We rent handling equipment to electronics factories and need a self-driving floor robot that carries stacked totes between stores and assembly lines. Units come back knocked about and go out to a different site within days.

1. We take 300 a year, at a middle price for this class.
2. It carries 100 kg on a flat deck no higher than 350 mm, in two of our stacked antistatic totes, 440 × 330 × 200 mm each. Static charge must drain from totes to floor.
3. It travels at 1 m/s and works eight hours on a charge.
4. Laden, on a level floor, it stops from full speed within 0.5 m, even if power fails.
5. It is at most 530 mm wide and 900 mm long, and turns round in a 1.1 m aisle.
6. Laden, it climbs short 4° ramps, holds on them without power, and crosses 10 mm bevelled sills and 5 mm square edges.
7. It finds its way without floor marks, sees low obstacles ahead, and sees over 1.6 m machine guards.
8. For our vans it stows to 1,650 mm or less and weighs at most 65 kg empty.
9. A standing person can give it jobs, and can stop it at arm's length from the front or either side.
10. One person can push it aside when it is stopped or switched off.
11. Staff will lean on anything tall: 200 N at 1 m height must damage nothing.
12. It fits our docks, whose two contacts are centred 119.5 and 136.5 mm above the floor, positive above, and our hand chargers with three-pin GX16 plugs. Both give 43.2 V and 5 A.
13. Our depot changes the battery with hand tools in half an hour.
14. It works indoors in the dry, to IP20.

# The design

**What the floor asks of the drive**

I budget 55 kg for the robot and size for 159 kg laden, which covers totes and some growth. A 4° ramp pulls back with 159 × 9.81 × sin 4° = 109 N, and rolling at 2% adds 31 N. On two 140 mm wheels that is 140 × 0.07 / 2 = 4.9 Nm each. Stopping within 0.5 m from 1 m/s needs 1 m/s², or 159 N through the tyres.

**Keeping the drive wheels on the ground**

Two driven wheels on the middle line, steered by their speed difference, let the robot turn on the spot. If they were fixed to a rigid base with four castors, any edge under the castors would lift them. Two castors at one end and fixed drive wheels would keep the tyres loaded, but the other end would tip under a load set down there.

I let four castors carry the frame and press each drive wheel down with its own spring. Tyres and springs take about 330 N of the laden 1,560 N. If two castors take all the rest, each sees 615 N against its 80 kg rating.

Each wheel trails on a milled 6061 arm, pivoted 160 mm ahead of the axle and 45 mm above the floor. The spring has 4 mm wire and presses with 240 N at 85 mm above the pivot. That gives 240 × 85 / 160 = 128 N at the tyre, and the weight of motor and arm brings it to about 165 N. The pivot's height adds 45/160 = 0.28 of the driving force to the tyre's load, and takes as much of the braking force away.

Over a 4° crest or dip the middle of the 520 mm castor base is off by 260 × tan 2° = 9 mm, and the sill asks 10 mm. The arm swings ±4.5°, which is 12.5 mm at the wheel. A shoulder screw in the strut ends the droop and a rubber buffer ends the rise.

**Motor, brake and axle**

A geared motor would give torque to spare, but it takes width beside the wheel and adds a part that wears. A hub motor with 5 Nm rated and 9 Nm peak covers the 4.9 Nm only while rolling drag stays under 2.2%, and my 2% is a guess. It turns at 136 rpm for 1 m/s.

Its spring-applied 8 Nm brake could give 114 N, so grip decides. At a friction of 0.7 each tyre holds 0.7 × 165 / (1 + 0.7 × 0.28) = 97 N. The two stop 159 kg in 0.41 m. Holding on the ramp takes 54 N each.

If the whole laden robot stood on its drive wheels, each axle would carry 780 N at 44 mm from the arm's face. That is about 87 MPa at the flats. An S355 clamp under two M6 screws grips these flats, and their shoulders keep the wheel from working outward.

**Frame and deck for 300 a year**

Bolted aluminium profiles need no jig, but their joints loosen in rental use. I weld laser-cut 4 mm steel plates, top and bottom, to 25 mm square tube. The parts need no tooling beyond a welding jig.

The deck stands on three 25 × 1.5 tubes with supports 390 mm apart. If one takes the whole 981 N in its middle, it sees 981 × 390 / 4 / 973 = 98 MPa. A 4 mm aluminium plate lies on the tubes, then a formed ABS cover and a conductive rubber mat. Charge runs from the mat through a bonding screw, plate and frame to a rubber strap that trails on the floor.

**Seeing over guards, fitting in a van**

A fixed mast at the van limit puts the upper scanner's beam only about 30 mm over the guards, and a tilt of 1° takes that away within 2 m. A folding one needs a clear deck and a hinge that holds the scanner's aim. I use a telescopic mast: an aluminium sleeve slides 325 mm over a 124 × 60 mm extruded tube and is clamped by four M5 screws. Fully raised, 177 mm of overlap remains. A sprung nylon washer drags with about 45 N, so the 14 N upper mast stays put while the screws are slack.

A push of 200 N at 1 m puts 200 × 751 = 150 Nm on the tube just above its socket, or 8 MPa in the full section. With half the back wall cut away for openings it would be about 13 MPa, and three times that at a hole's edge, against a yield of 170 MPa. Four M8 bolts draw the mast against one flat steel face, and two dowels set it plumb.

A second scanner looks out through a slot in the nose with a view of more than 210°. One depth camera sits below the slot and two more look down from the screen pod.

**Covers that take knocks**

Injection moulds for covers this large don't pay at 300 a year. Skirts and bands are vacuum formed in 2.7 mm ABS, drafted 3°, split front and rear, and held by M4 screws, so a scuffed one is replaced without the others. A skirt comes off after its band, and the front ones need the deck and its frame off first. Only the pod shell and the mast's foot are moulded, for their wells and thin fits.

**Power, stopping and cables**

The battery holds 38.4 V × 25 Ah = 960 Wh. One stop button stands on the pod and one is recessed in the left side. Each has two contacts, and either channel cuts the drives and drops the brakes without software. A latching button on the rear panel frees the brakes from the battery through its own fuse, even with the robot switched off.

The mast's three cables are tied to a strip on the bench and slid into grooves in the tube. The top scanner's cable hangs in a loop for the extension. Motor leads leave the hollow axles and rise with slack to the driver.

**Building and servicing it**

The frame takes the castors, then the drive modules from below and their struts from above. Computer and electronics tray go in through the open top, the nose sensors from the front. Battery, mast, covers and deck follow, and the rear band closes last over the battery plug. To change the battery, the fitter removes rear band, rear skirt and rear panel and pulls the tray backward. That is twelve screws, four strap nuts and the leads, with the deck in place.

**Check against the brief**

- Payload 100 kg: met by calculation, with 98 of 235 MPa in a deck tube and 615 of 785 N on a castor. Deck height: met, 299 mm, and 301 mm over the bonding screw.
- Static drain: path provided, resistance to be tested.
- Speed: met, 1 m/s.
- Eight hours: missed at an average of 120 W. The robot shuts down at 10% charge, which leaves 864 / 120 = 7.2 h, so it needs a dock visit within the shift. It must get a 30 Ah pack, for 0.9 × 1,152 / 120 = 8.6 h, and room for it. The average draw must be measured with all changes built in: above 0.9 × 1,152 / 8 = 130 W that pack falls short too.
- Stopping: 0.41 m at a friction of 0.7, plus the brake's delay; to be tested. Down a 4° ramp it would take 0.94 m, so ramps are marked in its map and the controller holds speed there to 0.5 m/s, which gives 0.24 m.
- Width: met, 480 mm over the side button and the screw heads. Length: met, 802 mm, because the pod overhangs the nose. Turning: met, a 920 mm circle.
- Ramp: the climb at 159 kg is not yet shown on rated torque, so the rolling drag must be measured before release; the hold is met, with 54 N a wheel against 97 N of grip. The larger pack adds 9 × 5 / 25 = 1.8 kg, and the other changes will probably take the laden robot past 162 kg. It then climbs on part of the motors' 9 Nm peak, and their heating must be tested.
- Sills and edges: estimated at 13 mm bevelled and 6 mm square with a run-up; to be tested. Halted against an edge, it backs off 0.2 m first.
- Sight over guards: met, the top scanner's window starts at 1,777 mm. Floor-level sensing and navigation: to be tested. Nothing looks for low obstacles behind, so the controller lets it back up only into its dock or off an edge, at 0.1 m/s. It also needs a tail bumper that trips both stop channels at a touch and gives way over the stopping distance, about 4 mm on the level plus the brake's delay. It must stay clear of the dock, or docking would trip it; that fit is to be checked.
- Stowed height: met, 1,495 mm. Mass: about 55 kg as drawn, and 57 kg with the larger pack. That leaves 8 kg for the other four changes, to be weighed.
- Jobs and stops in reach: met, as the pod's stop button is about 0.9 m up, 0.1 m behind the pod's front and under 0.3 m in from either side, with the screen just below it.
- Pushing by hand: about 31 N of rolling drag laden by calculation, to be tested. Missed once the battery has cut itself out, as it must then be charged before it can free the brakes. The release switch needs a socket for a portable battery, as hand levers find no room between brakes and arms. Its place on the rear panel, and a circuit that keeps its current out of the flat pack, are to be worked out.
- Push on the mast: missed when empty. The mast itself holds, but the push makes 200 Nm and an empty robot resists only about 540 × 0.26 = 140 Nm lengthwise and less sideways, so it tips over. Its tail starts to lift at an estimated 40 N at 1 m, which is the price of sprung drive wheels under a tall mast. No stiff mast passes at 65 kg and 530 mm wide, as 638 × 0.265 = 169 Nm. It needs a damped, sprung joint just above the deck that holds in the empty robot's hardest stop, but yields before the robot tips, and as far as a person leans. That brings back the hinge I avoided for stowing, so release force, the scanner's aim and a push back against light totes must be tested.
- Dock and charger: met for contacts at 128 ± 8.5 = 119.5 and 136.5 mm, positive above, a three-pin GX16 socket rated 7 A, and a 7.5 A fuse for the 5 A; docking itself to be tested. Battery change: to be timed. IP20: to be tested. Price: open; it must be costed at 300 a year before release, and the buyer asked what sum a middle price is.
- The scanners carry no safety rating, so protection of people in shared aisles still needs its own risk assessment. A safety-rated nose scanner must act on both stop channels; it costs more and may need a larger slot.

**Next**

1. Build these five changes into the model below, which lacks them all.
2. Test mast joint, scanner and bumper first; release waits for all five changes, every test named above and the costing.
3. Weigh it with all five changes: above 159 × 5 / 4.9 = 162 kg laden, the ramp takes more than the motors' rated torque, and the heating test decides.

design.py (build123d, millimetres) builds the pieces and their assembly, and ends with product, the parts list, where each made piece names the folder of its shop programs. Its other words: bodies: what moves as one, the first standing still; joins: how the copies of a body hold; joints: a tree, each at 0 in the pose drawn; stops: copies that meet at the end of a range; loops: pins that close a linkage; rolls: how it runs on the floor; springs: their two ends; order: each copy with the way it comes from, and how far; show: about six seconds of the product at work; along: threaded on before the wire is fixed; carries: the load of its use; yearly: how many are made in a year; spec: the ratings, loads, sizes and flows of such a product; drives: what moves each axis; tools: tool points with their payload; harnesses: wires and cables with their ends, holds and runs, cut to length. Part 1 of 4:

FILE: design.py
"""Factory delivery robot for 100 kg: two hub motors on sprung arms, four corner castors, a flat deck and a telescopic sensor mast. Its front is toward -y."""

import functools
import math

from build123d import *


def sin(degrees):
    return math.sin(math.radians(degrees))


def cos(degrees):
    return math.cos(math.radians(degrees))


def tan(degrees):
    return math.tan(math.radians(degrees))


def both(*points):
    """Each point, followed by its mirror image on the other side of the robot."""
    return [(side * p[0], *p[1:]) for p in points for side in SIDES]


def corners(across, along, middle=(0, 0)):
    return [(middle[0] + i * across / 2, middle[1] + j * along / 2) for j in (-1, 1) for i in SIDES]


SIDES = (1, -1)  # the robot's left, then its right
UP = (Align.CENTER, Align.CENTER, Align.MIN)
DOWN = (Align.CENTER, Align.CENTER, Align.MAX)

# Standard parts
CLEAR = {3: 3.4, 4: 4.5, 5: 5.5, 6: 6.6, 8: 9}  # ISO 273, medium
PITCH = {3: 0.5, 4: 0.7, 5: 0.8, 6: 1, 8: 1.25}
CAP_HEAD = {3: (5.5, 2.5), 4: (7, 3), 5: (8.5, 4), 6: (10, 5), 8: (13, 6)}  # ISO 4762: head, key
BUTTON_HEAD = {3: (5.7, 1.65, 2), 4: (7.6, 2.2, 2.5), 5: (9.5, 2.75, 3), 6: (10.5, 3.3, 4)}  # ISO 7380: head, height, key
SUNK_HEAD = {3: 6.72, 6: 13.44}  # ISO 10642
SHOULDER_SCREW = (6, 10, 4.5, 9.5)  # ISO 7379, M5: shoulder, head, head's height, thread's length
WASHER = {4: (4.3, 9, 0.8), 5: (5.3, 15, 1)}  # ISO 7089 M4 and ISO 7093 M5: bore, outside, thickness
CLINCH = {3: (4.2, 6.3, 1.5), 4: (5.4, 7.9, 2), 6: (8.75, 11, 4)}  # shank, body, height
RIVET_NUT, RIVET_NECK = {4: (6, 9, 9), 5: (7, 10, 10)}, 4  # countersunk: body, head, length as set; the thread starts behind the neck
E_CLIP = {8: (6, 12, 0.7), 12: (9, 18.5, 1.1)}  # DIN 6799 by pin size: groove, outside, thickness
STANDOFF_D, STANDOFF_H, BOARD_T, BOARD_HOLE = 4.2, 8, 1.6, 3.2
BARREL_D, BUTTON_HOLE = 16, 16.2  # M16 x 1 panel buttons and the GX16 socket
STOP_HEAD, STOP_RISE, STOP_DEEP, STOP_TRAVEL = 24, 21, 28, 4
STOP_TABS, BUTTON_TABS, TAB_L, BUTTON_DEEP = corners(8.8, 9), both((3.5, 0)), 6, 24
SOCKET_DEEP = 15  # charging socket and docking sensor, behind the panel's face
SOCKET_PINS = [*both((3.2, -1.8)), (0, 3.7)]
ANCHOR, ANCHOR_H = 19, 5  # adhesive cable tie anchor
GROMMET_HOLE, GROMMET_BORE = 40, 32

# Outline of the base
WIDTH, LENGTH, BOW_R, CORNER_R = 470, 704, 900, 58
CORNER_X = WIDTH / 2 - CORNER_R
CORNER_Y = math.sqrt((BOW_R - CORNER_R) ** 2 - CORNER_X**2) - BOW_R + LENGTH / 2

# Welded frame
FLOOR_Z, FLOOR_T, FLOOR_INSET = 82, 4, 17
FLOOR_TOP = FLOOR_Z + FLOOR_T
LEAD_WINDOW, LEAD_WINDOW_X = (92, -42, 18), 106  # width, front, rear; a motor's lead stays clear of its edge over the wheel's whole travel
TOP_Z, TOP_T, TOP_INSET = 249, 4, 11
FRAME_TOP = TOP_Z + TOP_T
TOP_WINDOW = (304, -185, 305)  # width, front, rear
TUBE, POST_WALL, POST_X, POST_Y = 25, 2, 195, -105
RAIL_L, RAIL_Z, RAIL_HOLE = 556, TOP_Z - TUBE, 13  # the rails run under all the deck's bushes; their holes clear the deck nuts
GUSSET = (70, 30, 4)  # leads a drive module's load into the post
CASTOR_BEAM_L = 60  # lies over a front castor, which can have no post above it in the lidar's view
SOCKET_T, SOCKET_BACK_T, SOCKET_Z, SOCKET_PLAY = 4, 6, 180, 1.5  # the mast bears on the socket's back only, and clears its cheeks
TAB_YS, TAB_W, TAB_T, TAB_SCREW_Z = (-105, 100, 210), 24, 2, 66

# Covers
SKIN, SEAM = 2.7, 0.5  # formed wall; half the gap between front and rear shells
SKIRT_Z, SHOULDER_Z, SKIRT_TOP, SKIRT_DRAFT, SHOULDER = 55, 76, 176, 3, 29
PILLAR_H, PILLARS = 40, both((174, -197))  # carry the nose
SLOT_Z = FLOOR_TOP + PILLAR_H + SKIN
SCOOP, SCOOP_Z, SCOOP_DRAFT = [(20, -348), (133, -348), (133, -303)], 99, 15
SLOT_WALL = [(95, -248), (275, -107)]  # back wall of the lidar slot
SKIRT_OPENING, SKIRT_FLANGE = [(95, -232), (216, -136)], 19
LIDAR_NOTCH, CAMERA_OPENING = 44, (71, 18)
REAR_WINDOW = (168, 56)
BAND_Z, BAND_TOP, BAND_DRAFT, BAND_R, BAND_FLANGE = 172, FRAME_TOP + SKIN, 3, 6, 30
BAND_HOLES, BAND_TAB_YS = both((212, -40), (150, -316)), (40, 240)  # the front band is screwed from above, the rear one from outside
BAND_NOTCH_W = 230  # round the mast; it shows as a wedge in front of each rim screw
ROUTED_R, COVER_HOLE = 8, 5
CUP_Y, CUP_Z = -208, 212  # side stop button
CUP_D, CUP_HOLE, CUP_FLANGE, CUP_DEEP, CUP_WALL = 62, 62.6, (67, 1.5), 11, 2  # leaves fingers 17 all round the head to twist it free
CEILING_T, CEILING_INSET, CEILING_END, HANGER_H, HANGERS = 1.5, 4, -130, 70, both((170, -290), (130, -245))  # roof of the lidar slot
CEILING_Z = TOP_Z - HANGER_H - CEILING_T
BLIND_Y, BLIND_W = -251, LIDAR_NOTCH - 3  # the ceiling's tongue, which shuts the skirt's notch behind the lidar

# Mast
MAST_W, MAST_D, MAST_T, MAST_R, MAST_FRONT = 124, 60, 2.5, 0.5, -335  # depth and wall
MAST_Y, MAST_BACK = MAST_FRONT + MAST_D / 2, MAST_FRONT + MAST_D
MAST_Z, MAST_TOP = 182, 1395
MAST_BOLT_X, MAST_BOLT_ZS, NUT_PLATE, NUT_SCREW_Z = 44, (194, 236), (30, 66, 8), 208
NUT_PLATE_Z = sum(MAST_BOLT_ZS) / 2
DOWEL, DOWEL_Z, DOWEL_HOLE = (6, 12), 222, 6.2  # the mast hangs plumb on two of them while it is bolted
CARRIER_W, CARRIER_T, CARRIER_ZS, CARRIER_POST, CARRIER_SCREWS = 117, 1.5, (275, 1345), 14, both((12, 355))  # wired on the bench, then slid into the mast
CARRIER_Y = MAST_BACK - MAST_T - CARRIER_POST
MAST_RIB, MAST_GROOVE = (4, 2), 2.5  # guide the carrier's edges
TIE_SLOT, TIE_PITCH, TIE_ZS = (6, 2.5), 7, range(290, CARRIER_ZS[1], 130)
MAST_LANES = {"top lidar": [-22] * 6 + [-16, -12, -8], "screen": [0] * 4, "pod": [22] * 4}  # the x of each cable's ties, from below
MAST_TIES = {**{f"{lane} {n}": tie for lane, xs in MAST_LANES.items() for n, tie in enumerate(zip(xs, TIE_ZS), 1)}, "loop down": (-48, TIE_ZS[-1])}
SLEEVE_W, SLEEVE_D, SLEEVE_T, SLEEVE_Z, SLEEVE_TOP = 130, 66, 2, 893, 1406  # depth and wall
MAST_TRAVEL, LOCK_X, LOCK_ZS = 325, 25, (1275, 1375)
DRAG_Z, DRAG_POST, DRAG_WASHER = 1325, (5.3, 8, 20), (8.4, 24, 2)  # a sprung washer holds the 14 N upper mast with 45 N while its screws are slack
DRAG_SPRING_D, DRAG_WIRE, DRAG_COILS, DRAG_FREE = 14, 2, 4, 20.5  # presses with 118 N
GLIDE_T, GLIDE_Z, GLIDE_H, GLIDE_PAD_W, GLIDE_STRIP_W = 0.5, 1310, 160, 100, 30
SLEEVE_Y = MAST_BACK + GLIDE_T + SLEEVE_T - SLEEVE_D / 2  # clamped against the rear pad
DRAG_L = DRAG_POST[2] - GLIDE_T - SLEEVE_T - DRAG_WASHER[2]
CAP_T, CAP_HOLE = 6, 18
LIDAR_PLATE, LIDAR_PLATE_GAP, LIDAR_PLATE_HOLES = (126, 62, 3), 7, corners(84, 44)
LIDAR_PLATE_Z = SLEEVE_TOP + CAP_T + LIDAR_PLATE_GAP
FOOT_W, FOOT_FLARE, FOOT_H, FOOT_WALL, FOOT_SCREW_Z = 138, 8, 46, 2.5, 290
FOOT_Z, FOOT_PLAY, FOOT_SCREW_X = BAND_TOP + 0.8, 1, 45  # its screws sit at the back
LOW_GROMMET_Z, POD_GROMMET_Z = 216, 738
HAND_HOLE, HAND_HOLE_Z = (76, 70), 824  # behind the pod, for leading its cables out through the grommet
CHEEK_X = MAST_W / 2 + SOCKET_PLAY
POSTS, MAST_POSTS = both((POST_X, POST_Y)), both((CHEEK_X + SOCKET_T + TUBE / 2, -218))
OUTRIGGER_L = POST_X - MAST_POSTS[0][0] - TUBE  # two on each mast post: one to the castor beam, one to the side rail

# Screen pod; its origin lies on the mast's front, at the pod's top
POD_TOP, POD_W, POD_H, POD_R, POD_WALL, POD_DRAFT = 890, 180, 118, 12, 3, 1
POD_SHELF, SCREEN_TILT, FACE_L = 44, 35, 126
CHIN_W, CHIN_H, CHIN_TILT = 122, 235, 40
GLASS, VIEW, SCREEN_DEEP, SCREEN_DOWN = (165, 104, 1.2), (154, 86), 20, 64
LCD = (165, 100, 4)  # the standard 7 inch 1024 x 600 module, 3.5 thick, with its tapes; its driver edge lies under the glass's top edge
WELL_PLAY, WELL_WALL, WELL_OPENING = 0.4, 2.5, (149, 80)  # the module's back is bonded to the well's floor, which takes the finger's push
WINDOW, WINDOW_UP = (104, 28, 1.5), 118  # camera window, measured up the chin from its tip
POD_BUTTON_X, POD_BUTTON_Y = 34, -22
POD_BACK_T, POD_SCREW_Y, POD_SCREW_ZS, POD_BOLTS = 1.5, -12, (-32, -86), corners(98, 64, (0, -66))
POD_CAMERA, POD_CAMERA_X, POD_CAMERA_HOLES, POD_CAMERA_SUNK = (46, 20, 16), 24, both((16, 0)), 4
CAMERA_BRACKET_T, CAMERA_BOLTS = 1.5, both((30, -214))

# Sensors
LIDAR, LIDAR_BASE_H, LIDAR_H, DOME_D, LIDAR_HOLES = 48, 30, 73, (41, 35), corners(36, 36)
LOW_LIDAR_Y, TOP_LIDAR_Y, LIDAR_SPACER = -282, -310, 6
CAMERA, CAMERA_Z, CAMERA_HOLES, LENS_D = (69, 17, 18), 110, both((25, 0)), 6
SENSOR_BRACKET_T, SENSOR_BRACKET_W, SENSOR_BOLTS = 2, 90, corners(76, 34, (0, -280))
DRIVER_SLOT = (20, 7)  # in the bracket's foot, in line with each camera screw

# Deck
RIM_INSET, RIM_T, RIM_Z, RIM_H, RIM_FACET = 12, 2, 272, 30, 7
RIM_SCREW_X, RIM_SCREW_Z = 90, 265
LUG_T, LUG_H, LUG_FOOT, LUG_THREAD = 8, 14, (21, 34), 10  # takes a rim screw
LENS_T, LENS_H, LENS_LEGS = 3, 28, (64, 30)
LAMP_Z, LAMP_T, LAMP_H, LAMP_LEGS, LAMP_WINDOW_H, LAMP_WINDOW_LEGS = 269, 2, 10, (54, 16), 12, (58, 20)
LAMP_CARRIER_R, LAMP_CARRIER_H = 38, 20  # the strip's back sticks to it, and its LEDs look out through the rim's window
BEARER_YS, BEARER_WALL, BUSH_X, BUSH_D, BUSH_BORE = (-235, 0, 235), 1.5, POST_X, 14, 7.5  # the bore takes up the scatter of two weldments
DECK_Z, DECK_T, DECK_INSET = 290, 4, 19
DECK_HOLES = both(*[(BUSH_X, y) for y in BEARER_YS])
COVER_Z, COVER_T, COVER_INSET, COVER_DRAFT, COVER_R = 278, 2.5, 3, 5, 14
COVER_TOP = DECK_Z + DECK_T + COVER_T
MAT_T, MAT_INSET, SCREW_WELL = 2, 20, 13
NOTCH_W, NOTCH_Y = FOOT_W + 4, MAST_BACK + 7
EARTH_AT, EARTH_SQUEEZE = (-206, 270), 0.3  # the screw and washer that bond the mat to the deck plate

# Drive wheels and their suspension
# The frame stands on its four castors. Each drive wheel trails on an arm of its own, and its spring presses it on the floor with 165 N,
# wherever the load stands. The arm's pivot adds to that under drive and takes from it under braking, which keeps the tail down.
# Laden, it crosses a square edge of 6 or a bevelled sill of 13 at 0.4 m/s; halted at an edge, it backs off 0.2 m for the run-up.
WHEEL_D, TYRE_W, TRACK = 140, 45, 390
SHAFT_D, SHAFT_FLATS, SHAFT_END, SHAFT_BORE, FLATS_PLAY = 17, 14, 71, 8, 0.4
BRAKE, BRAKE_DISC, BRAKE_GAP = (90, 15), (56, 88, 6), 0.2
RIM_R, MAGNET_R, STATOR_R, STACK, SLOTS, POLES, TOOTH_W = (53, 58), 50, 49.5, 26, 18, 20, 6.5
BEARING, BEARING_Z, END_COVER_Z = (17, 35, 10), 14, 19  # 6003
ARM_X, ARM_T, PIVOT_Y, PIVOT_Z, ARM_SWING = 140, 22, -160, 45, 4.5
AXLE = (-PIVOT_Y, WHEEL_D / 2 - PIVOT_Z)  # this, the eyes and the outlines: backward and upward from the pivot
ARM_EYE, FRAME_EYE = (155, 85), (30, 85)
ARM_FOOT = AXLE[1] - SHAFT_FLATS / 2 + 0.5  # leaves the clamp room to squeeze
ARM_OUTLINE = [(184, ARM_FOOT), (184, 44), (166, 50), (166, 96), (144, 96), (144, 50), (72, 16), (-17, 16), (-17, -16), (60, -16), (100, -6), (126, ARM_FOOT)]
BASE, BASE_T, BASE_HOLES = (76, -30, 68), 6, corners(58, 76, (0, 17))
CHEEK_TOP, HORN_W, HORN_SLOT = FLOOR_Z - BASE_T - PIVOT_Z, 22, (6, 26)  # each cheek's horn rises through base and floor plate to the strut
CHEEK_OUTLINE = [(-26, CHEEK_TOP), (-14, -14), (14, -14), *[(FRAME_EYE[0] + k * HORN_W / 2, v) for k, v in ((1, 22), (1, 96), (-1, 96), (-1, CHEEK_TOP))]]
FORK_W, FORK_DEEP = 14.4, 22
CLAMP, CLAMP_HOLES, CLAMP_THREAD = (50, ARM_T, 12), both((16, 0)), 16  # its screws are tightened to 8 Nm, about 7 kN each
PIVOT_D, EYE_D, PIN_PLAY = 12, 8, 0.04
PIVOT_BUSH = (18, 12, 24, 3)  # outside, length, flange, flange's thickness; sold as s7, 0.01 to 0.05 tight in its H7 bore, and drawn at its nominal size
CHEEK_T, CHEEK_GAP = 4, ARM_T + 2 * PIVOT_BUSH[3] + 0.6
BUFFER, BUFFER_STUD, BUFFER_LEVER = (20, 10), 10, 55
STRUT_L, STRUT_DROOP, STRUT_SCREW = ARM_EYE[0] - FRAME_EYE[0], 6.8, 25  # a shoulder screw keeps the strut together, and stops the wheel's droop
SPRING_D, SPRING_WIRE, SPRING_COILS, SPRING_FREE = 28, 4, 11, 104  # presses with 240 N; more would lift the empty robot's tail in a stop
ROD_D, ROD_L, ROD_HEAD, ROD_SEAT, ROD_GUIDE, EYE_END = 10, 77, 14, 20, 14, 9
BARREL_OUT, BARREL_L, BARREL_SEAT, BARREL_BORE = 18, 77, 15, 42  # the strut can close by 13, so the buffer ends the wheel's rise
BARREL_HOLE, BARREL_POCKET, BARREL_STOP = 6.5, 11, STRUT_L + STRUT_DROOP - ROD_L - STRUT_SCREW
ROD_THREAD = 12
SPRING_L = STRUT_L - ROD_SEAT - BARREL_SEAT
CASTORS, CASTOR_D, CASTOR_W, CASTOR_TRAIL = corners(2 * (POST_X - TUBE), 520), 63, 25, 30  # a post stands on each rear swivel's axis, against the side rail
CASTOR_CROWN = 20  # a crowned tread on a long trail swivels lightly, so the tyres can spin the laden robot from rest
CASTOR_PLATE, CASTOR_HOLES = (74, 62, 2.5), corners(58, 46)

# Battery and electronics
BATTERY, BATTERY_Y, BATTERY_SHEET, PAD_T = (200, 250, 112), 141, 1.5, 2
BATTERY_Z = FLOOR_TOP + BATTERY_SHEET + PAD_T
DRAWER_W, DRAWER_BOLTS, KEEPERS = 246, both((112, 250)), both((111, 35))  # the battery's tray slides in from the rear, under the heads of two keepers
KEEPER_SHANK, KEEPER_NECK, KEEPER_HEAD = 6, 8, 16
STRAP_YS, STRAP_W, STRAP_T, STRAP_X = (75, 210), 30, 2, 115
FOAM_T, FOAM_SQUEEZE = 3, 1
STRAP_Z = BATTERY_Z + BATTERY[2] + FOAM_T - FOAM_SQUEEZE
TRAY_Z, TRAY_T, TRAY_W, TRAY_Y, TRAY_L = 211, 2, 300, 135, 290
TRAY_TOP, TRAY_HOLES = TRAY_Z + TRAY_T, corners(326, 170, (0, 115))
DRIVER, DRIVER_Y = (150, 97, 31), 103
COMPUTER, COMPUTER_Y = (150, 105, 44), -112
CASE_FLANGE, CASE_HOLES = 2, corners(160, 70)
SPEAKER, SPEAKER_AT, SPEAKER_HOLES = 52, (0, -24), corners(42, 42)
POWER_BOARD, POWER_AT, POWER_HOLES = (150, 90), (62, 230), [*corners(140, 80), (0, -40), (0, 40)]
CONTROL_BOARD, CONTROL_AT, CONTROL_HOLES = (84, 64), (-96, 225), corners(74, 54)
BRAKE_BOARD, BRAKE_AT, BRAKE_HOLES = (64, 46), (0, 14), corners(55, 35)
POD_BOARD, POD_BOARD_Z, POD_BOARD_HOLES = (70, 42), -86, corners(61, 33)

# Rear panel
PANEL_Y, PANEL_T, PANEL_W, PANEL_TOP, PANEL_MID = 338, 2, 180, 168, 136
PANEL_BOLTS, SWITCH_X, DOCK_SENSOR_Z, DOCK_SENSOR_D = both((70, 321)), 68, 155, 8
PANEL_BARRELS = [(-SWITCH_X, PANEL_MID), (SWITCH_X, 122), (SWITCH_X, 150)]  # power button, charging socket, brake release
BLOCK, BLOCK_R, BLOCK_Z, BLOCK_HOLES = (96, 36, 10), 5, 128, both((41, 0))
CONTACT, CONTACT_PLAY, CONTACT_SUNK, CONTACT_ROWS, CONTACT_HOLES = (60, 12, 6), 0.3, 4, (8.5, -8.5), both((20, 0))
CONTACT_SLEEVE, SLEEVE_HOLE = (4.2, 6, BLOCK[2] - CONTACT_SUNK), 6.2  # through these the ring terminals are clamped metal to metal
DRAIN, DRAIN_Y, DRAIN_RUN, DRAIN_R = (20, 2), 180, (-10, 25, 82, 120), 16  # earthing strap: under the floor plate, down, and trailing on the floor

# Totes
TOTE, TOTE_FOOT, TOTE_Y, TOTE_RIB = (440, 330, 200), 7, -85, 11


# ---------------------------------------------------------------- shared shapes


def plan(inset=0):
    """The base seen from above: straight sides, bowed ends, round corners."""
    with BuildSketch() as outline:
        Rectangle(WIDTH - 2 * inset, 2 * LENGTH)
        for end in (-1, 1):
            with Locations((0, end * (BOW_R - LENGTH / 2))):
                Circle(BOW_R - inset, mode=Mode.INTERSECT)
        fillet(outline.vertices(), CORNER_R - inset)
    return outline.sketch


def span(width, y0, y1, radius, x=0):
    """A rounded rectangle from y0 to y1."""
    with BuildSketch() as outline:
        with Locations((x, (y0 + y1) / 2)):
            RectangleRounded(width, y1 - y0, radius)
    return outline.sketch


def mirrored(half, radius, inset=0):
    """A rounded outline from its half on +x, given from front to rear and run on to the back."""
    half = [*half, (half[-1][0], LENGTH)]
    with BuildSketch() as outline:
        Polygon(*half, *[(-x, y) for x, y in half[::-1]], align=None)
        if inset:
            offset(amount=-inset, kind=Kind.INTERSECTION)
        fillet(outline.vertices(), radius - inset)
    return outline.sketch


def drafted(outline, z0, z1, angle):
    """An outline at z0, raised to z1 with walls that lean inward."""
    with BuildPart() as block:
        with BuildSketch(Plane.XY.offset(z0)):
            add(outline)
        extrude(amount=z1 - z0)
        draft([f for f in block.faces() if abs(f.normal_at().Z) < 0.1], Plane.XY.offset(z0), angle)
    return block.part


def creases(part, above):
    """The sharp edges above a height."""
    sides = {}
    for f in part.faces():
        for e in f.edges():
            sides.setdefault(e, []).append(f)
    return [e for e, f in sides.items() if len(f) == 2 and (e @ 0.5).Z > above and f[0].normal_at(e @ 0.5).get_angle(f[1].normal_at(e @ 0.5)) > 3]


def folded(points, thickness, radius):
    """The section of a folded sheet. One face runs through the points, the metal lies to their left; radius is the inside one."""
    line = [Vector(p) for p in points]
    lefts = [Vector(0, 0, 1).cross(b - a).normalized() for a, b in zip(line, line[1:])]
    pairs = list(zip([lefts[0], *lefts], [*lefts, lefts[-1]]))
    other = [p + (a + b) * (thickness / (1 + a.dot(b))) for p, (a, b) in zip(line, pairs)]
    with BuildSketch() as section:
        Polygon(*[(p.X, p.Y) for p in line + other[::-1]], align=None)
        for near, far, (a, b) in list(zip(line, other, pairs))[1:-1]:
            outer, inner = (near, far) if a.cross(b).Z > 0 else (far, near)
            fillet(section.vertices().sort_by_distance(inner)[0], radius)
            fillet(section.vertices().sort_by_distance(outer)[0], radius + thickness)
    return section.sketch


def turned(profile):
    """A round piece from its (radius, z) profile."""
    with BuildPart() as piece:
        with BuildSketch(Plane.XZ):
            Polygon(*profile, align=None)
        revolve(axis=Axis.Z)
    return piece.part


def seat(point, normal, across=None):
    """A place on a face, with z along the normal."""
    return Plane(point, across or ((0, 1, 0) if abs(normal[0]) > 0.5 else (1, 0, 0)), normal).location


def on_top(points, z):
    return [Pos(x, y, z) for x, y in points]


def beneath(points, z):
    return [seat((x, y, z), (0, 0, -1)) for x, y in points]


def behind(places, depth):
    """The same places on the far face of a wall."""
    return [p * Pos(0, 0, -depth) * Rot(180, 0, 0) for p in places]


def raised(places, height):
    return [p * Pos(0, 0, height) for p in places]


def each(outer, inner):
    return [a * b for a in outer for b in inner]


# ---------------------------------------------------------------- faces that several pieces share

SKIRT_SEATS = [seat((s * (WIDTH / 2 - (TAB_SCREW_Z - SKIRT_Z) * tan(SKIRT_DRAFT)), y, TAB_SCREW_Z), (s * cos(SKIRT_DRAFT), 0, sin(SKIRT_DRAFT))) for y in TAB_YS for s in SIDES]
BAND_SCREW_Z = RAIL_Z - FLOOR_Z + TAB_SCREW_Z
BAND_SEATS = [seat((s * (WIDTH / 2 - (BAND_SCREW_Z - BAND_Z) * tan(BAND_DRAFT)), y, BAND_SCREW_Z), (s * cos(BAND_DRAFT), 0, sin(BAND_DRAFT))) for y in BAND_TAB_YS for s in SIDES]
TAB_SEATS = SKIRT_SEATS + BAND_SEATS
CAMERA_SKIN_Y = -LENGTH / 2 + (SHOULDER_Z - SKIRT_Z) * tan(SKIRT_DRAFT) + (CAMERA_Z - SHOULDER_Z) * tan(SHOULDER)
CAMERA_SEAT = seat((0, CAMERA_SKIN_Y, CAMERA_Z), (0, -cos(SHOULDER), sin(SHOULDER))) * Pos(0, 0, -CAMERA[2] - 1)
CUP_SEAT = seat((WIDTH / 2 - (CUP_Z - BAND_Z) * tan(BAND_DRAFT), CUP_Y, CUP_Z), (cos(BAND_DRAFT), 0, sin(BAND_DRAFT)))
POD = Pos(0, MAST_FRONT, POD_TOP)
SCREEN_SEAT = seat((0, -POD_SHELF, 0), (0, -cos(SCREEN_TILT), sin(SCREEN_TILT))) * Pos(0, -SCREEN_DOWN, 0)
LCD_PLACE = Pos(0, (GLASS[1] - LCD[1]) / 2, -GLASS[2])
WINDOW_SEAT = seat((0, 0, -CHIN_H), (0, -cos(CHIN_TILT), -sin(CHIN_TILT))) * Pos(0, WINDOW_UP, 0)
POD_CAMERA_SEATS = [WINDOW_SEAT * Pos(s * POD_CAMERA_X, 0, -POD_CAMERA_SUNK - POD_CAMERA[2]) for s in SIDES]
POD_BUTTON_SEATS = [seat((s * POD_BUTTON_X, POD_BUTTON_Y, POD_BUTTON_Y * tan(POD_DRAFT)), (0, -sin(POD_DRAFT), cos(POD_DRAFT))) for s in SIDES]
POD_SCREW_SEATS = [seat((s * (POD_W / 2 + POD_SCREW_Y * tan(POD_DRAFT)), POD_SCREW_Y, z), (s * cos(POD_DRAFT), -sin(POD_DRAFT), 0), (0, 0, 1)) for z in POD_SCREW_ZS for s in SIDES]
FOOT_BACK = MAST_D / 2 + FOOT_WALL + FOOT_H * tan(0.5)
FOOT_SEATS = [seat((s * FOOT_SCREW_X, FOOT_BACK - (FOOT_SCREW_Z - FOOT_Z) * tan(0.5), FOOT_SCREW_Z - FOOT_Z), (0, 1, 0)) for s in SIDES]
CASTOR_BOLTS = [(x + u, y + v) for x, y in CASTORS for u, v in CASTOR_HOLES]
BASE_BOLTS = [(s * ARM_X + u, PIVOT_Y + v) for s in SIDES for u, v in BASE_HOLES]
STRAP_BOLTS = both(*[(STRAP_X, y) for y in STRAP_YS])
COMPUTER_BOLTS = [(x, COMPUTER_Y + y) for x, y in CASE_HOLES]
DRIVER_BOLTS = [(x, DRIVER_Y + y) for x, y in CASE_HOLES]
SPEAKER_BOLTS = [(SPEAKER_AT[0] + x, SPEAKER_AT[1] + y) for x, y in SPEAKER_HOLES]
LOW_LIDAR_BOLTS = [(x, LOW_LIDAR_Y + y) for x, y in LIDAR_HOLES]
BOARD_BOLTS = [(at[0] + x, at[1] + y) for at, holes in ((POWER_AT, POWER_HOLES), (CONTROL_AT, CONTROL_HOLES), (BRAKE_AT, BRAKE_HOLES)) for x, y in holes]
LOCKS = both(*[(LOCK_X, z) for z in LOCK_ZS])
MAST_BOLTS, DOWELS, NUT_SCREWS = (both(*[(MAST_BOLT_X, z) for z in zs]) for zs in (MAST_BOLT_ZS, [DOWEL_Z], [NUT_SCREW_Z]))


def mast_back(points):
    return [seat((x, MAST_BACK, z), (0, 1, 0)) for x, z in points]


LOCK_SEATS, DRAG_SEATS, FOOT_NUT_SEATS = mast_back(LOCKS), mast_back([(0, DRAG_Z)]), mast_back(both((FOOT_SCREW_X, FOOT_SCREW_Z)))
CARRIER_SEATS = mast_back(CARRIER_SCREWS)
POD_SEATS, CAMERA_BRACKET_SEATS = ([POD * seat((x, 0, z), (0, -1, 0)) for x, z in bolts] for bolts in (POD_BOLTS, CAMERA_BOLTS))
MAST_PLACE = Pos(0, MAST_Y, MAST_Z)


# ---------------------------------------------------------------- frame


def horn_slots():
    with BuildSketch() as slots:
        with Locations(*both(((CHEEK_GAP + CHEEK_T) / 2, FRAME_EYE[0]))):
            RectangleRounded(*HORN_SLOT, 2)
    return slots.sketch


def make_floor_plate():
    with BuildPart() as plate:
        with BuildSketch():
            add(plan(FLOOR_INSET))
            for s in SIDES:  # room for the wheel, the arm and brake, the motor's leads and the cheeks' horns
                add(span(100, -78, 78, 6, s * 211), mode=Mode.SUBTRACT)
                add(span(70, -78, 52, 5, s * (ARM_X + 20)), mode=Mode.SUBTRACT)
                add(span(*LEAD_WINDOW, 14, s * LEAD_WINDOW_X), mode=Mode.SUBTRACT)
                with Locations((s * ARM_X, PIVOT_Y)):
                    add(horn_slots(), mode=Mode.SUBTRACT)
            with Locations(SPEAKER_AT):  # sound holes
                Circle(3.5, mode=Mode.SUBTRACT)
                with PolarLocations(14, 6):
                    Circle(3.5, mode=Mode.SUBTRACT)
            tapped, cleared = [*COMPUTER_BOLTS, *SPEAKER_BOLTS, *PILLARS, (0, DRAIN_Y)], [*SENSOR_BOLTS, *PANEL_BOLTS, *DRAWER_BOLTS]
            for points, d in (([*CASTOR_BOLTS, *BASE_BOLTS], CLINCH[6][0]), (cleared, CLEAR[4]), (tapped, 4), (LOW_LIDAR_BOLTS, 6.5), (KEEPERS, KEEPER_SHANK + 0.2)):
                with Locations(*points):
                    Circle(d / 2, mode=Mode.SUBTRACT)
            with Locations(*both((ARM_X, PIVOT_Y + BUFFER_LEVER))):  # the buffers' studs locate the drive modules
                Circle(CLEAR[6] / 2, mode=Mode.SUBTRACT)
        extrude(amount=FLOOR_T)
    return plate.part


def make_top_plate():
    with BuildPart() as plate:
        with BuildSketch():
            add(plan(TOP_INSET))
            add(span(*TOP_WINDOW, 20), mode=Mode.SUBTRACT)
            add(span(2 * CHEEK_X, -LENGTH, MAST_BACK + SOCKET_PLAY, 2), mode=Mode.SUBTRACT)
            with Locations(*PILLARS):  # the driver's way to the nose screws
                Circle(7, mode=Mode.SUBTRACT)
            with Locations(*DECK_HOLES):
                Circle(CLINCH[6][0] / 2, mode=Mode.SUBTRACT)
            with Locations(*HANGERS):
                Circle(CLEAR[4] / 2, mode=Mode.SUBTRACT)
            with Locations(*TRAY_HOLES, *BAND_HOLES):
                Circle(4 / 2, mode=Mode.SUBTRACT)
        extrude(amount=TOP_T)
    return plate.part


def tube_section(wall):
    with BuildSketch() as section:
        RectangleRounded(TUBE, TUBE, 2 * wall)
        RectangleRounded(TUBE - 2 * wall, TUBE - 2 * wall, wall, mode=Mode.SUBTRACT)
    return section.sketch


VENT, VENT_D = seat((0, TUBE / 2, TUBE), (0, 1, 0)), 4


def vented_tube(length):
    with BuildPart() as tube:
        extrude(tube_section(POST_WALL), length)
        with Locations(VENT):
            Hole(VENT_D / 2, 2 * POST_WALL)
    return tube.part


def make_post():
    return vented_tube(RAIL_Z - FLOOR_TOP)


def make_mast_post():
    """The same piece stands over each rear castor."""
    return vented_tube(TOP_Z - FLOOR_TOP)


RAIL_HOLES = on_top([(0, y) for y in BEARER_YS], TUBE / 2)


def make_side_rail():
    with BuildPart() as rail:
        with BuildSketch(Plane.XZ):
            add(tube_section(POST_WALL))
        extrude(amount=RAIL_L / 2, both=True)
        with Locations(*RAIL_HOLES):
            Hole(RAIL_HOLE / 2, 2 * POST_WALL)
    return rail.part


def make_outrigger():
    return vented_tube(OUTRIGGER_L)


def make_castor_beam():
    with BuildPart() as beam:
        extrude(tube_section(POST_WALL), CASTOR_BEAM_L)
    return beam.part


def make_post_gusset():
    """x runs backward from the post's front, y upward from the floor plate."""
    length, height, thickness = GUSSET
    with BuildPart() as gusset:
        with BuildSketch():
            Polygon((0, 0), (0, height), (-length / 3, height), (-length, height / 3), (-length, 0), align=None)
        extrude(amount=thickness / 2, both=True)
    return gusset.part


def make_socket_cheek():
    """x runs backward from the mast's back, y upward from the socket's underside."""
    with BuildPart() as cheek:
        with BuildSketch():
            with Locations((-8, 0)):
                Rectangle(MAST_POSTS[0][1] + 16 - MAST_BACK, TOP_Z - SOCKET_Z, align=Align.MIN)
        extrude(amount=SOCKET_T / 2, both=True)
    return cheek.part


def make_socket_back():
    """The flat face that sets the mast upright; y runs upward from its underside."""
    with BuildPart() as back:
        with BuildSketch():
            Rectangle(2 * CHEEK_X, TOP_Z - SOCKET_Z, align=(Align.CENTER, Align.MIN))
            for points, d in ((MAST_BOLTS, CLEAR[8]), (DOWELS, DOWEL[0]), ([(0, LOW_GROMMET_Z)], GROMMET_HOLE + 9)):
                with Locations(*[(x, z - SOCKET_Z) for x, z in points]):
                    Circle(d / 2, mode=Mode.SUBTRACT)
        extrude(amount=-SOCKET_BACK_T)
    return back.part


def make_skirt_tab():
    face = (SKIRT_SEATS[0] * Pos(0, 0, -SKIN)).position
    with BuildPart() as tab:
        with BuildSketch(Plane.XZ):
            flange = [(face.X - (z - face.Z) * tan(SKIRT_DRAFT), z - FLOOR_Z) for z in (TAB_SCREW_Z - 8, FLOOR_Z)]
            add(folded([*flange, (face.X - 34, 0)], TAB_T, TAB_T))
        extrude(amount=TAB_W / 2, both=True)
        with Locations(Pos(0, -TAB_YS[0], -FLOOR_Z) * SKIRT_SEATS[0]):
            Hole(CLINCH[4][0] / 2, 8)
    return tab.part


def make_battery_tray():
    half = BATTERY[1] / 2 + 1.5 + BATTERY_SHEET
    edge = half - 5
    with BuildPart() as tray:
        with BuildSketch(Plane.YZ):
            add(folded([(-half, 25), (-half, 0), (half, 0), (half, 25)], BATTERY_SHEET, BATTERY_SHEET))
        extrude(amount=BATTERY[0] / 2 - 1, both=True)
        with BuildSketch():
            RectangleRounded(DRAWER_W, 2 * edge, 3)
            for x, y in KEEPERS:  # open slots with flared mouths
                add(span(KEEPER_NECK + 1, -half - 5, y - BATTERY_Y + KEEPER_NECK / 2 + 0.5, KEEPER_NECK / 2, x), mode=Mode.SUBTRACT)
                with Locations((x, -edge)):
                    Rectangle(10, 10, rotation=45, mode=Mode.SUBTRACT)
            for points, d in ((STRAP_BOLTS, 4), (DRAWER_BOLTS, CLINCH[4][0])):
                with Locations(*[(x, y - BATTERY_Y) for x, y in points]):
                    Circle(d / 2, mode=Mode.SUBTRACT)
        extrude(amount=BATTERY_SHEET)
    return tray.part


KEEPER_PROFILE = [
    (KEEPER_SHANK / 2 - 0.5, -FLOOR_T), (KEEPER_SHANK / 2, 0.5 - FLOOR_T), (KEEPER_SHANK / 2, 0), (KEEPER_NECK / 2, 0), (KEEPER_NECK / 2, BATTERY_SHEET + 0.4),
    (KEEPER_HEAD / 2 - 1, BATTERY_SHEET + 0.4), (KEEPER_HEAD / 2, BATTERY_SHEET + 1.4), (KEEPER_HEAD / 2, 5),
]


def make_tray_keeper():
    return turned([(0, KEEPER_PROFILE[0][1]), *KEEPER_PROFILE, (0, KEEPER_PROFILE[-1][1])])


def make_battery_pad():
    with BuildPart() as pad:
        with BuildSketch():
            RectangleRounded(BATTERY[0] - 6, BATTERY[1] - 6, 8)
        extrude(amount=PAD_T)
    return pad.part


def make_battery_strap():
    side, top = BATTERY[0] / 2 + 1, STRAP_Z - FLOOR_TOP - BATTERY_SHEET
    with BuildPart() as strap:
        with BuildSketch(Plane.XZ):
            add(folded([(-STRAP_X - 8, 0), (-side, 0), (-side, top), (side, top), (side, 0), (STRAP_X + 8, 0)], STRAP_T, STRAP_T))
        extrude(amount=STRAP_W / 2, both=True)
        with Locations(*both((STRAP_X, 0))):
            Hole(CLEAR[4] / 2)
    return strap.part


def make_strap_pad():
    with BuildPart() as pad:
        with BuildSketch():
            RectangleRounded(BATTERY[0] - 10, STRAP_W - 2, 3)
        extrude(amount=FOAM_T)
    return pad.part


def make_electronics_tray():
    side, top, edge = TRAY_W / 2, FRAME_TOP - TRAY_Z, TRAY_HOLES[0][0] + 9
    with BuildPart() as tray:
        with BuildSketch(Plane.XZ.offset(-TRAY_Y)):
            add(folded([(-edge, top), (-side, top), (-side, 0), (side, 0), (side, top), (edge, top)], TRAY_T, TRAY_T))
        extrude(amount=TRAY_L / 2, both=True)
        for points, d in ((TRAY_HOLES, CLEAR[4]), (DRIVER_BOLTS, CLINCH[4][0]), (BOARD_BOLTS, STANDOFF_D)):
            with Locations(*points):
                Hole(d / 2)
    return tray.part


def make_sensor_bracket():
    """Carries the low lidar on its foot and the low camera on its leaning flange."""
    face = Pos(0, 0, -FLOOR_TOP) * CAMERA_SEAT
    top = (face * Pos(0, CAMERA[1] / 2, 0)).position
    with BuildPart() as bracket:
        with BuildSketch(Plane.YZ):
            add(folded([(top.Y, top.Z), (top.Y - top.Z * tan(SHOULDER), 0), (LOW_LIDAR_Y + 30, 0)], SENSOR_BRACKET_T, SENSOR_BRACKET_T))
        extrude(amount=SENSOR_BRACKET_W / 2, both=True)
        with Locations(*each([face], on_top(CAMERA_HOLES, 0)), *on_top(LOW_LIDAR_BOLTS, SENSOR_BRACKET_T)):
            Hole(CLEAR[3] / 2, 3)
        with Locations(*on_top(SENSOR_BOLTS, SENSOR_BRACKET_T)):
            Hole(CLINCH[4][0] / 2, 3)
        with BuildSketch():
            with Locations(*[(x, face.position.Y + (face.position.Z - SENSOR_BRACKET_T / 2) / tan(SHOULDER)) for x, _ in CAMERA_HOLES]):
                SlotOverall(*DRIVER_SLOT, rotation=90)
        extrude(amount=SENSOR_BRACKET_T, mode=Mode.SUBTRACT)
    return bracket.part


def make_rear_panel():
    with BuildPart() as panel:
        with BuildSketch(Plane.YZ):
            add(folded([(PANEL_BOLTS[0][1] - 9, FLOOR_TOP), (PANEL_Y, FLOOR_TOP), (PANEL_Y, PANEL_TOP)], PANEL_T, PANEL_T))
        extrude(amount=PANEL_W / 2, both=True)
        with BuildSketch(Plane.XZ.offset(-PANEL_Y)):
            for points, d in ((PANEL_BARRELS, BUTTON_HOLE), ([(0, DOCK_SENSOR_Z)], DOCK_SENSOR_D + 0.2)):
                with Locations(*points):
                    Circle(d / 2)
            with Locations((0, BLOCK_Z)):
                RectangleRounded(CONTACT[0] + 6, BLOCK[1] - 2, 4)  # keeps the steel away from the live screws
                with Locations(*BLOCK_HOLES):
                    Circle(CLEAR[4] / 2)
        extrude(amount=PANEL_T, mode=Mode.SUBTRACT)
        with Locations(*on_top(PANEL_BOLTS, FLOOR_TOP + PANEL_T)):
            Hole(CLINCH[4][0] / 2, PANEL_T)
    return panel.part


def contact_outline(play=0):
    with BuildSketch() as outline:
        RectangleRounded(CONTACT[0] + 2 * play, CONTACT[1] + 2 * play, 3.5 + play)
    return outline.sketch


def make_contact_block():
    with BuildPart() as block:
        with BuildSketch():
            RectangleRounded(*BLOCK[:2], BLOCK_R)
        extrude(amount=BLOCK[2])
        with BuildSketch(Plane.XY.offset(BLOCK[2])):
            with Locations(*[(0, y) for y in CONTACT_ROWS]):
                add(contact_outline(CONTACT_PLAY))
        extrude(amount=-CONTACT_SUNK, mode=Mode.SUBTRACT)
        with Locations(*[(x, y) for y in CONTACT_ROWS for x, _ in CONTACT_HOLES]):
            Hole(SLEEVE_HOLE / 2)
        with Locations(*BLOCK_HOLES):
            Hole(4 / 2)
    return block.part


def make_charging_contact():
    with BuildPart() as contact:
        extrude(contact_outline(), CONTACT[2])
        with Locations(*CONTACT_HOLES):
            Hole(4 / 2)
    return contact.part


def make_drain_strap():
    """Its origin lies on the floor plate's underside, at the screw."""
    width, thickness = DRAIN
    with BuildPart() as strap:
        with BuildSketch(Plane.YZ):
            add(folded(list(zip(DRAIN_RUN, (-thickness, -thickness, -FLOOR_Z, -FLOOR_Z))), thickness, DRAIN_R))
        extrude(amount=width / 2, both=True)
        Hole(CLEAR[4] / 2, thickness)
    return strap.part


# ---------------------------------------------------------------- suspension


def arm_outline():
    """x runs backward from the pivot, y upward."""
    with BuildSketch() as outline:
        Polygon(*ARM_OUTLINE, align=None)
        tail = outline.vertices().sort_by_distance(ARM_OUTLINE[0])[0]
        fillet(outline.vertices().filter_by(lambda v: v != tail), 8)
        fillet(outline.vertices().sort_by_distance(tail)[0], 2)
    return outline.sketch


def axle_seat():
    """The shaft's upper flat bears on its floor."""
    return span(SHAFT_D + 0.2, ARM_FOOT - 8, AXLE[1] + SHAFT_FLATS / 2, 3.5, AXLE[0])


CLAMP_SEATS = [seat((AXLE[0] + x, ARM_FOOT, 0), (0, -1, 0)) for x, _ in CLAMP_HOLES]


def make_suspension_arm():
    with BuildPart() as arm:
        extrude(arm_outline(), ARM_T / 2, both=True)
        Hole(PIVOT_BUSH[0] / 2)
        chamfer(arm.edges().filter_by(GeomType.CIRCLE).filter_by(lambda e: abs(e.radius - PIVOT_BUSH[0] / 2) < 0.01), 0.5)
        extrude(axle_seat(), ARM_T / 2, both=True, mode=Mode.SUBTRACT)
        with Locations(ARM_EYE):
            Box(40, FORK_DEEP, FORK_W, mode=Mode.SUBTRACT)
            Hole(EYE_D / 2)
        with Locations(*CLAMP_SEATS):
            Hole(6 / 2, CLAMP_THREAD)
            Hole(5 / 2, CLAMP_THREAD + 4)
    return arm.part


def make_axle_clamp():
    with BuildPart() as clamp:
        with BuildSketch():
            RectangleRounded(*CLAMP[:2], 4)
            with Locations(*CLAMP_HOLES):
                Circle(CLEAR[6] / 2, mode=Mode.SUBTRACT)
        extrude(amount=CLAMP[2])
    return clamp.part


def make_pivot_base():
    with BuildPart() as base:
        with BuildSketch():
            add(span(*BASE, 6))
            add(horn_slots(), mode=Mode.SUBTRACT)
            with Locations(*BASE_HOLES):
                Circle(CLEAR[6] / 2, mode=Mode.SUBTRACT)
            with Locations((0, BUFFER_LEVER)):
                Circle(6 / 2, mode=Mode.SUBTRACT)
        extrude(amount=BASE_T)
    return base.part


def make_pivot_cheek():
    with BuildPart() as cheek:
        with BuildSketch() as outline:
            Polygon(*CHEEK_OUTLINE, align=None)
            fillet(outline.vertices().filter_by(lambda v: abs(v.Y - CHEEK_TOP) > 1), 8)
            Circle(PIVOT_D / 2, mode=Mode.SUBTRACT)
            with Locations(FRAME_EYE):
                Circle(EYE_D / 2, mode=Mode.SUBTRACT)
        extrude(amount=CHEEK_T / 2, both=True)
    return cheek.part


def pin_profile(d, grip):
    """A headed pin without its groove, from the tip; the head bears at z = 0."""
    r, tip = (d - PIN_PLAY) / 2, grip + 4.5
    return [(r - 0.6, tip), (r, tip - 0.6), (r, 0), (d / 2 + 1.5, 0), (d / 2 + 1.5, -2.5)]


def pin_groove(d, grip):
    """The retaining clip's groove: diameter, start, width."""
    return E_CLIP[d][0], grip + 0.8, E_CLIP[d][2] + 0.1


def headed_pin(d, grip):
    profile, (groove, start, width) = pin_profile(d, grip), pin_groove(d, grip)
    with BuildPart() as pin:
        add(turned([(0, profile[0][1]), *profile, (0, profile[-1][1])]))
        with BuildSketch(Plane.XY.offset(start)):
            Circle(d)
            Circle(groove / 2, mode=Mode.SUBTRACT)
        extrude(amount=width, mode=Mode.SUBTRACT)
    return pin.part


BRACKET_W = CHEEK_GAP + 2 * CHEEK_T


def make_pivot_pin():
    return headed_pin(PIVOT_D, BRACKET_W)


def make_barrel_pin():
    return headed_pin(EYE_D, BRACKET_W)


def make_rod_pin():
    return headed_pin(EYE_D, ARM_T)


ROD_R = (ROD_D - 0.06) / 2
ROD_PROFILE = [(ROD_R - 0.8, ROD_L), (ROD_R, ROD_L - 0.8), (ROD_R, ROD_SEAT + ROD_GUIDE), (BARREL_OUT / 2 - 1, ROD_SEAT + ROD_GUIDE), (BARREL_OUT / 2, ROD_SEAT + ROD_GUIDE - 1), (BARREL_OUT / 2, ROD_SEAT), (SPRING_D / 2, ROD_SEAT)]
ROD_HEAD_PROFILE = [(ROD_HEAD / 2 - 1, -EYE_END), (ROD_HEAD / 2, 1 - EYE_END), (ROD_HEAD / 2, ROD_SEAT - 4), (SPRING_D / 2, ROD_SEAT - 4)]
BARREL_PROFILE = [(BARREL_OUT / 2 - 1, BARREL_L), (BARREL_OUT / 2, BARREL_L - 1), (BARREL_OUT / 2, BARREL_SEAT), (SPRING_D / 2, BARREL_SEAT), (SPRING_D / 2, -EYE_END)]


def make_strut_rod():
    with BuildPart() as rod:
        add(turned([(0, ROD_L), *ROD_PROFILE, *ROD_HEAD_PROFILE[::-1], (0, -EYE_END)]))
        with Locations(Rot(0, 90, 0)):
            Hole(EYE_D / 2)
        with Locations((0, 0, ROD_L)):
            Hole(5 / 2, ROD_THREAD)
            Hole(4.2 / 2, ROD_THREAD + 3)
    return rod.part


def make_strut_barrel():
    pocket = [(BARREL_POCKET / 2, -EYE_END), (BARREL_POCKET / 2, BARREL_STOP), (BARREL_HOLE / 2, BARREL_STOP)]
    floor = BARREL_L - BARREL_BORE
    bore = [(BARREL_HOLE / 2, floor - (ROD_D - BARREL_HOLE) / 2 * tan(20)), (ROD_D / 2, floor), (ROD_D / 2, BARREL_L - 0.5), (ROD_D / 2 + 0.5, BARREL_L)]
    with BuildPart() as barrel:
        add(turned([*pocket, *bore, *BARREL_PROFILE]))
        with Locations(Rot(0, 90, 0)):
            Hole(EYE_D / 2)
    return barrel.part

def make_spring():
    """The room that the coil takes at its fitted length."""
    with BuildPart() as spring:
        Cylinder(SPRING_D / 2, SPRING_L, align=UP)
        Hole(SPRING_D / 2 - SPRING_WIRE)
    return spring.part


# ---------------------------------------------------------------- covers


@functools.cache
def skirt_body(wall):
    """The skirt as one solid: its outside, or with a wall the room inside it."""
    tub = drafted(plan(wall / cos(SKIRT_DRAFT)), SKIRT_Z, SKIRT_TOP - wall, SKIRT_DRAFT)
    shoulder = plan((SHOULDER_Z - SKIRT_Z) * (tan(SKIRT_DRAFT) - tan(SHOULDER)) + wall / cos(SHOULDER))
    grow = wall * (1 - sin(SCOOP_DRAFT)) / cos(SCOOP_DRAFT)
    with BuildSketch() as wedge:
        Polygon(*SCOOP, align=None)
        if wall:
            offset(amount=grow, kind=Kind.INTERSECTION)
        fillet(wedge.vertices().sort_by(Axis.Y)[-1], 10 + grow)
    with BuildPart() as scoop:
        add(drafted(wedge.sketch, SCOOP_Z - wall, SKIRT_TOP, -SCOOP_DRAFT))
        fillet(scoop.edges().group_by(Axis.Z)[0].sort_by(Axis.Y)[1:], 4 + wall)
    with BuildPart() as nose:
        add(tub)
        add(drafted(shoulder, SKIRT_Z, SLOT_Z - wall, SHOULDER), mode=Mode.INTERSECT)
        fillet([e for e in creases(nose.part, SKIRT_Z + 1) if (e @ 0.5).Z < SCOOP_Z], 15 - wall)
        add(scoop.part, mode=Mode.SUBTRACT)
        add(scoop.part.mirror(Plane.YZ), mode=Mode.SUBTRACT)
        fillet(creases(nose.part, SKIRT_Z + 1), 6 - wall)
    with BuildPart() as skirt:
        add(tub)
        add(drafted(mirrored(SLOT_WALL, 30, wall), SKIRT_Z, SKIRT_TOP + 10, SKIRT_DRAFT), mode=Mode.INTERSECT)
        fillet([e for e in creases(skirt.part, SKIRT_Z + 1) if (e @ 0.5).Z < SLOT_Z], 20 - wall)
        fillet(skirt.edges().group_by(Axis.Z)[-1], 6 - wall)
        add(nose.part)
    return skirt.part


@functools.cache
def tub_body(inset, z0, z1, angle, radius, wall):
    """A drafted tub with a rounded top edge: its outside, or with a wall the room inside it."""
    with BuildPart() as tub:
        add(drafted(plan(inset + wall / cos(angle)), z0, z1 - wall, angle))
        fillet(tub.edges().group_by(Axis.Z)[-1], radius - wall)
    return tub.part


def band_body(wall):
    return tub_body(0, BAND_Z, BAND_TOP, BAND_DRAFT, BAND_R, wall)


def cover_body(wall):
    return tub_body(COVER_INSET, COVER_Z, COVER_TOP, COVER_DRAFT, COVER_R, wall)


def half_shell(body, end):
    """The front (-1) or rear (1) half of a cover."""
    with BuildPart() as shell:
        add(body(0))
        add(body(SKIN), mode=Mode.SUBTRACT)
        split(bisect_by=Plane((0, end * SEAM, 0), z_dir=(0, end, 0)))
    return shell.part


def front_skirt_opening():
    return mirrored(SKIRT_OPENING, ROUTED_R)


def lidar_notch():
    with BuildSketch() as notch:
        with Locations((0, LOW_LIDAR_Y + 30)):
            SlotCenterToCenter(60, LIDAR_NOTCH, rotation=90)
    return notch.sketch


CAMERA_OPENING_Z = CAMERA_Z - 1


def make_front_skirt():
    with BuildPart() as skirt:
        add(half_shell(skirt_body, -1))
        with BuildSketch(Plane.XY.offset(SKIRT_TOP)):
            add(front_skirt_opening())
        extrude(amount=2 * SKIN, both=True, mode=Mode.SUBTRACT)
        with BuildSketch(Plane.XY.offset(SLOT_Z - 2 * SKIN)):
            add(lidar_notch())
        extrude(amount=SKIRT_TOP, mode=Mode.SUBTRACT)
        with BuildSketch(Plane.XZ.offset(-CAMERA_SKIN_Y)):
            with Locations((0, CAMERA_OPENING_Z)):
                SlotOverall(*CAMERA_OPENING)
        extrude(amount=11, both=True, mode=Mode.SUBTRACT)
        with Locations(*on_top(PILLARS, SLOT_Z), *SKIRT_SEATS[:2]):
            Hole(COVER_HOLE / 2, 2 * SKIN)
    return skirt.part


def make_rear_skirt():
    with BuildPart() as skirt:
        add(half_shell(skirt_body, 1))
        with BuildSketch(Plane.XY.offset(SKIRT_TOP)):
            add(plan(SKIRT_FLANGE))
        extrude(amount=2 * SKIN, both=True, mode=Mode.SUBTRACT)
        with BuildSketch(Plane.XZ.offset(-LENGTH / 2)):
            with Locations((0, PANEL_MID)):
                RectangleRounded(*REAR_WINDOW, ROUTED_R)
        extrude(amount=15, mode=Mode.SUBTRACT)
        with Locations(*SKIRT_SEATS[2:]):
            Hole(COVER_HOLE / 2, 2 * SKIN)
    return skirt.part


def front_band_opening():
    with BuildSketch() as opening:
        add(plan(BAND_FLANGE))
        add(span(BAND_NOTCH_W, MAST_FRONT - 2, 0, ROUTED_R))
    return opening.sketch


def band(end, opening):
    with BuildPart() as shell:
        add(half_shell(band_body, end))
        with BuildSketch(Plane.XY.offset(BAND_TOP)):
            add(opening)
        extrude(amount=2 * SKIN, both=True, mode=Mode.SUBTRACT)
    return shell.part


def make_front_band():
    with BuildPart() as shell:
        add(band(-1, front_band_opening()))
        with Locations(seat(CUP_SEAT.position, (1, 0, 0))):
            Hole(CUP_HOLE / 2, 2 * SKIN)
        with Locations(*on_top(BAND_HOLES, BAND_TOP)):
            Hole(COVER_HOLE / 2, 2 * SKIN)
    return shell.part


def make_rear_band():
    with BuildPart() as shell:
        add(band(1, plan(BAND_FLANGE)))
        with Locations(*BAND_SEATS):
            Hole(COVER_HOLE / 2, 2 * SKIN)
    return shell.part


def make_slot_ceiling():
    root = BLIND_Y - 3 * CEILING_T
    with BuildPart() as ceiling:
        with BuildSketch():
            add(plan(CEILING_INSET))
            add(mirrored(SKIRT_OPENING, ROUTED_R, -2), mode=Mode.SUBTRACT)
            add(span(2 * WIDTH, CEILING_END, LENGTH, 1), mode=Mode.SUBTRACT)
            add(span(BLIND_W + 5, root, 0, 1), mode=Mode.SUBTRACT)  # reliefs beside the tongue
            with Locations(*HANGERS):
                Circle(4 / 2, mode=Mode.SUBTRACT)
            with Locations(*PILLARS):  # the driver's way to the nose screws
                Circle(5, mode=Mode.SUBTRACT)
        extrude(amount=CEILING_T)
        with BuildSketch(Plane.YZ):
            add(folded([(root, 0), (BLIND_Y, 0), (BLIND_Y, SLOT_Z - SKIN - CEILING_Z)], CEILING_T, CEILING_T))
        extrude(amount=BLIND_W / 2, both=True)
    return ceiling.part


CUP_PROFILE = [(CUP_D / 2 - 0.5, -CUP_DEEP - CUP_WALL), (CUP_D / 2, 0.5 - CUP_DEEP - CUP_WALL), (CUP_D / 2, 0), (CUP_FLANGE[0] / 2, 0), (CUP_FLANGE[0] / 2, CUP_FLANGE[1])]


def make_stop_cup():
    inside, hole = CUP_D / 2 - CUP_WALL, BUTTON_HOLE / 2
    return turned([*CUP_PROFILE, (inside, CUP_FLANGE[1]), (inside, -CUP_DEEP), (hole, -CUP_DEEP), (hole, -CUP_DEEP - CUP_WALL)])


# ---------------------------------------------------------------- deck


def round_corner(radius, legs):
    """Three points of a strip that turns about the origin, from along the front to along the side."""
    x, y = radius * sin(RIM_FACET), -radius * cos(RIM_FACET)
    return [(x - legs[0] * cos(RIM_FACET), y - legs[0] * sin(RIM_FACET)), (radius, -radius * tan((90 - RIM_FACET) / 2)), (radius, legs[1])]


def corner_strip(radius, thickness, height, legs):
    with BuildPart() as strip:
        extrude(folded(round_corner(radius, legs), thickness, radius - thickness), height / 2, both=True)
    return strip.part


DECK_R = CORNER_R - RIM_INSET
QUARTERS = [Rot(0, 0, 0), Rot(0, 180, 0), Rot(180, 0, 0), Rot(0, 0, 180)]  # front left, front right, rear left, rear right
CORNER = Pos(CORNER_X, -CORNER_Y, 0)
RIM_SCREW_Y = -CORNER_Y - DECK_R / cos(RIM_FACET) - (CORNER_X - RIM_SCREW_X) * tan(RIM_FACET)
RIM_SEATS = [seat((s * RIM_SCREW_X, RIM_SCREW_Y, RIM_SCREW_Z), (s * sin(RIM_FACET), -cos(RIM_FACET), 0), (0, 0, 1)) for s in SIDES]
LUG_NOSE = seat((0, 0, 0), (-1, 0, 0))


def make_left_rim():
    legs = [(CORNER_X + DECK_R * sin(RIM_FACET) - x) / cos(RIM_FACET) for x in (NOTCH_W / 2, RIM_T * sin(RIM_FACET))]
    front, rear = ([(CORNER_X + x, end * (CORNER_Y - y)) for x, y in round_corner(DECK_R, (leg, 0))[:2]] for end, leg in zip((-1, 1), legs))
    window = corner_strip(DECK_R + 1, RIM_T + 2, LAMP_WINDOW_H, LAMP_WINDOW_LEGS)
    with BuildPart() as rim:
        extrude(folded(front + rear[::-1], RIM_T, DECK_R - RIM_T), RIM_H / 2, both=True)
        with Locations(*[Pos(0, 0, LAMP_Z - RIM_Z) * q * CORNER for q in QUARTERS[::2]]):
            add(window, mode=Mode.SUBTRACT)
        with Locations(Pos(0, 0, -RIM_Z) * RIM_SEATS[0]):
            Hole(COVER_HOLE / 2, 2 * RIM_T)
    return rim.part


def make_right_rim():
    with BuildPart() as rim:
        mirror(make_left_rim(), Plane.YZ)
    return rim.part


def make_rim_lug():
    """x runs backward from the rim, inside the band's notch; y upward from the screw."""
    foot, (heel, toe) = FRAME_TOP - RIM_SCREW_Z, LUG_FOOT
    with BuildPart() as lug:
        with BuildSketch() as outline:
            Polygon((0, -LUG_H / 2), (heel, -LUG_H / 2), (heel, foot), (toe, foot), (toe, LUG_H / 2), (0, LUG_H / 2), align=None)
            fillet(outline.vertices().filter_by(lambda v: v.X > 1 and v.Y > foot + 1), 3)
        extrude(amount=LUG_T / 2, both=True)
        with Locations(LUG_NOSE):
            Hole(4 / 2, LUG_THREAD)
            Hole(3.3 / 2, LUG_THREAD + 3)
    return lug.part


def make_lamp_lens():
    return corner_strip(DECK_R + LENS_T, LENS_T, LENS_H, LENS_LEGS)


def make_lamp_carrier():
    """Its short leg is welded to the deck bearer."""
    return corner_strip(LAMP_CARRIER_R, RIM_T, LAMP_CARRIER_H, (LAMP_LEGS[0] + 1, CORNER_Y - BEARER_YS[-1] - TUBE / 2))


def make_light_strip():
    return corner_strip(LAMP_CARRIER_R + LAMP_T, LAMP_T, LAMP_H, LAMP_LEGS)


BEARER_L = WIDTH - 2 * (RIM_INSET + RIM_T)
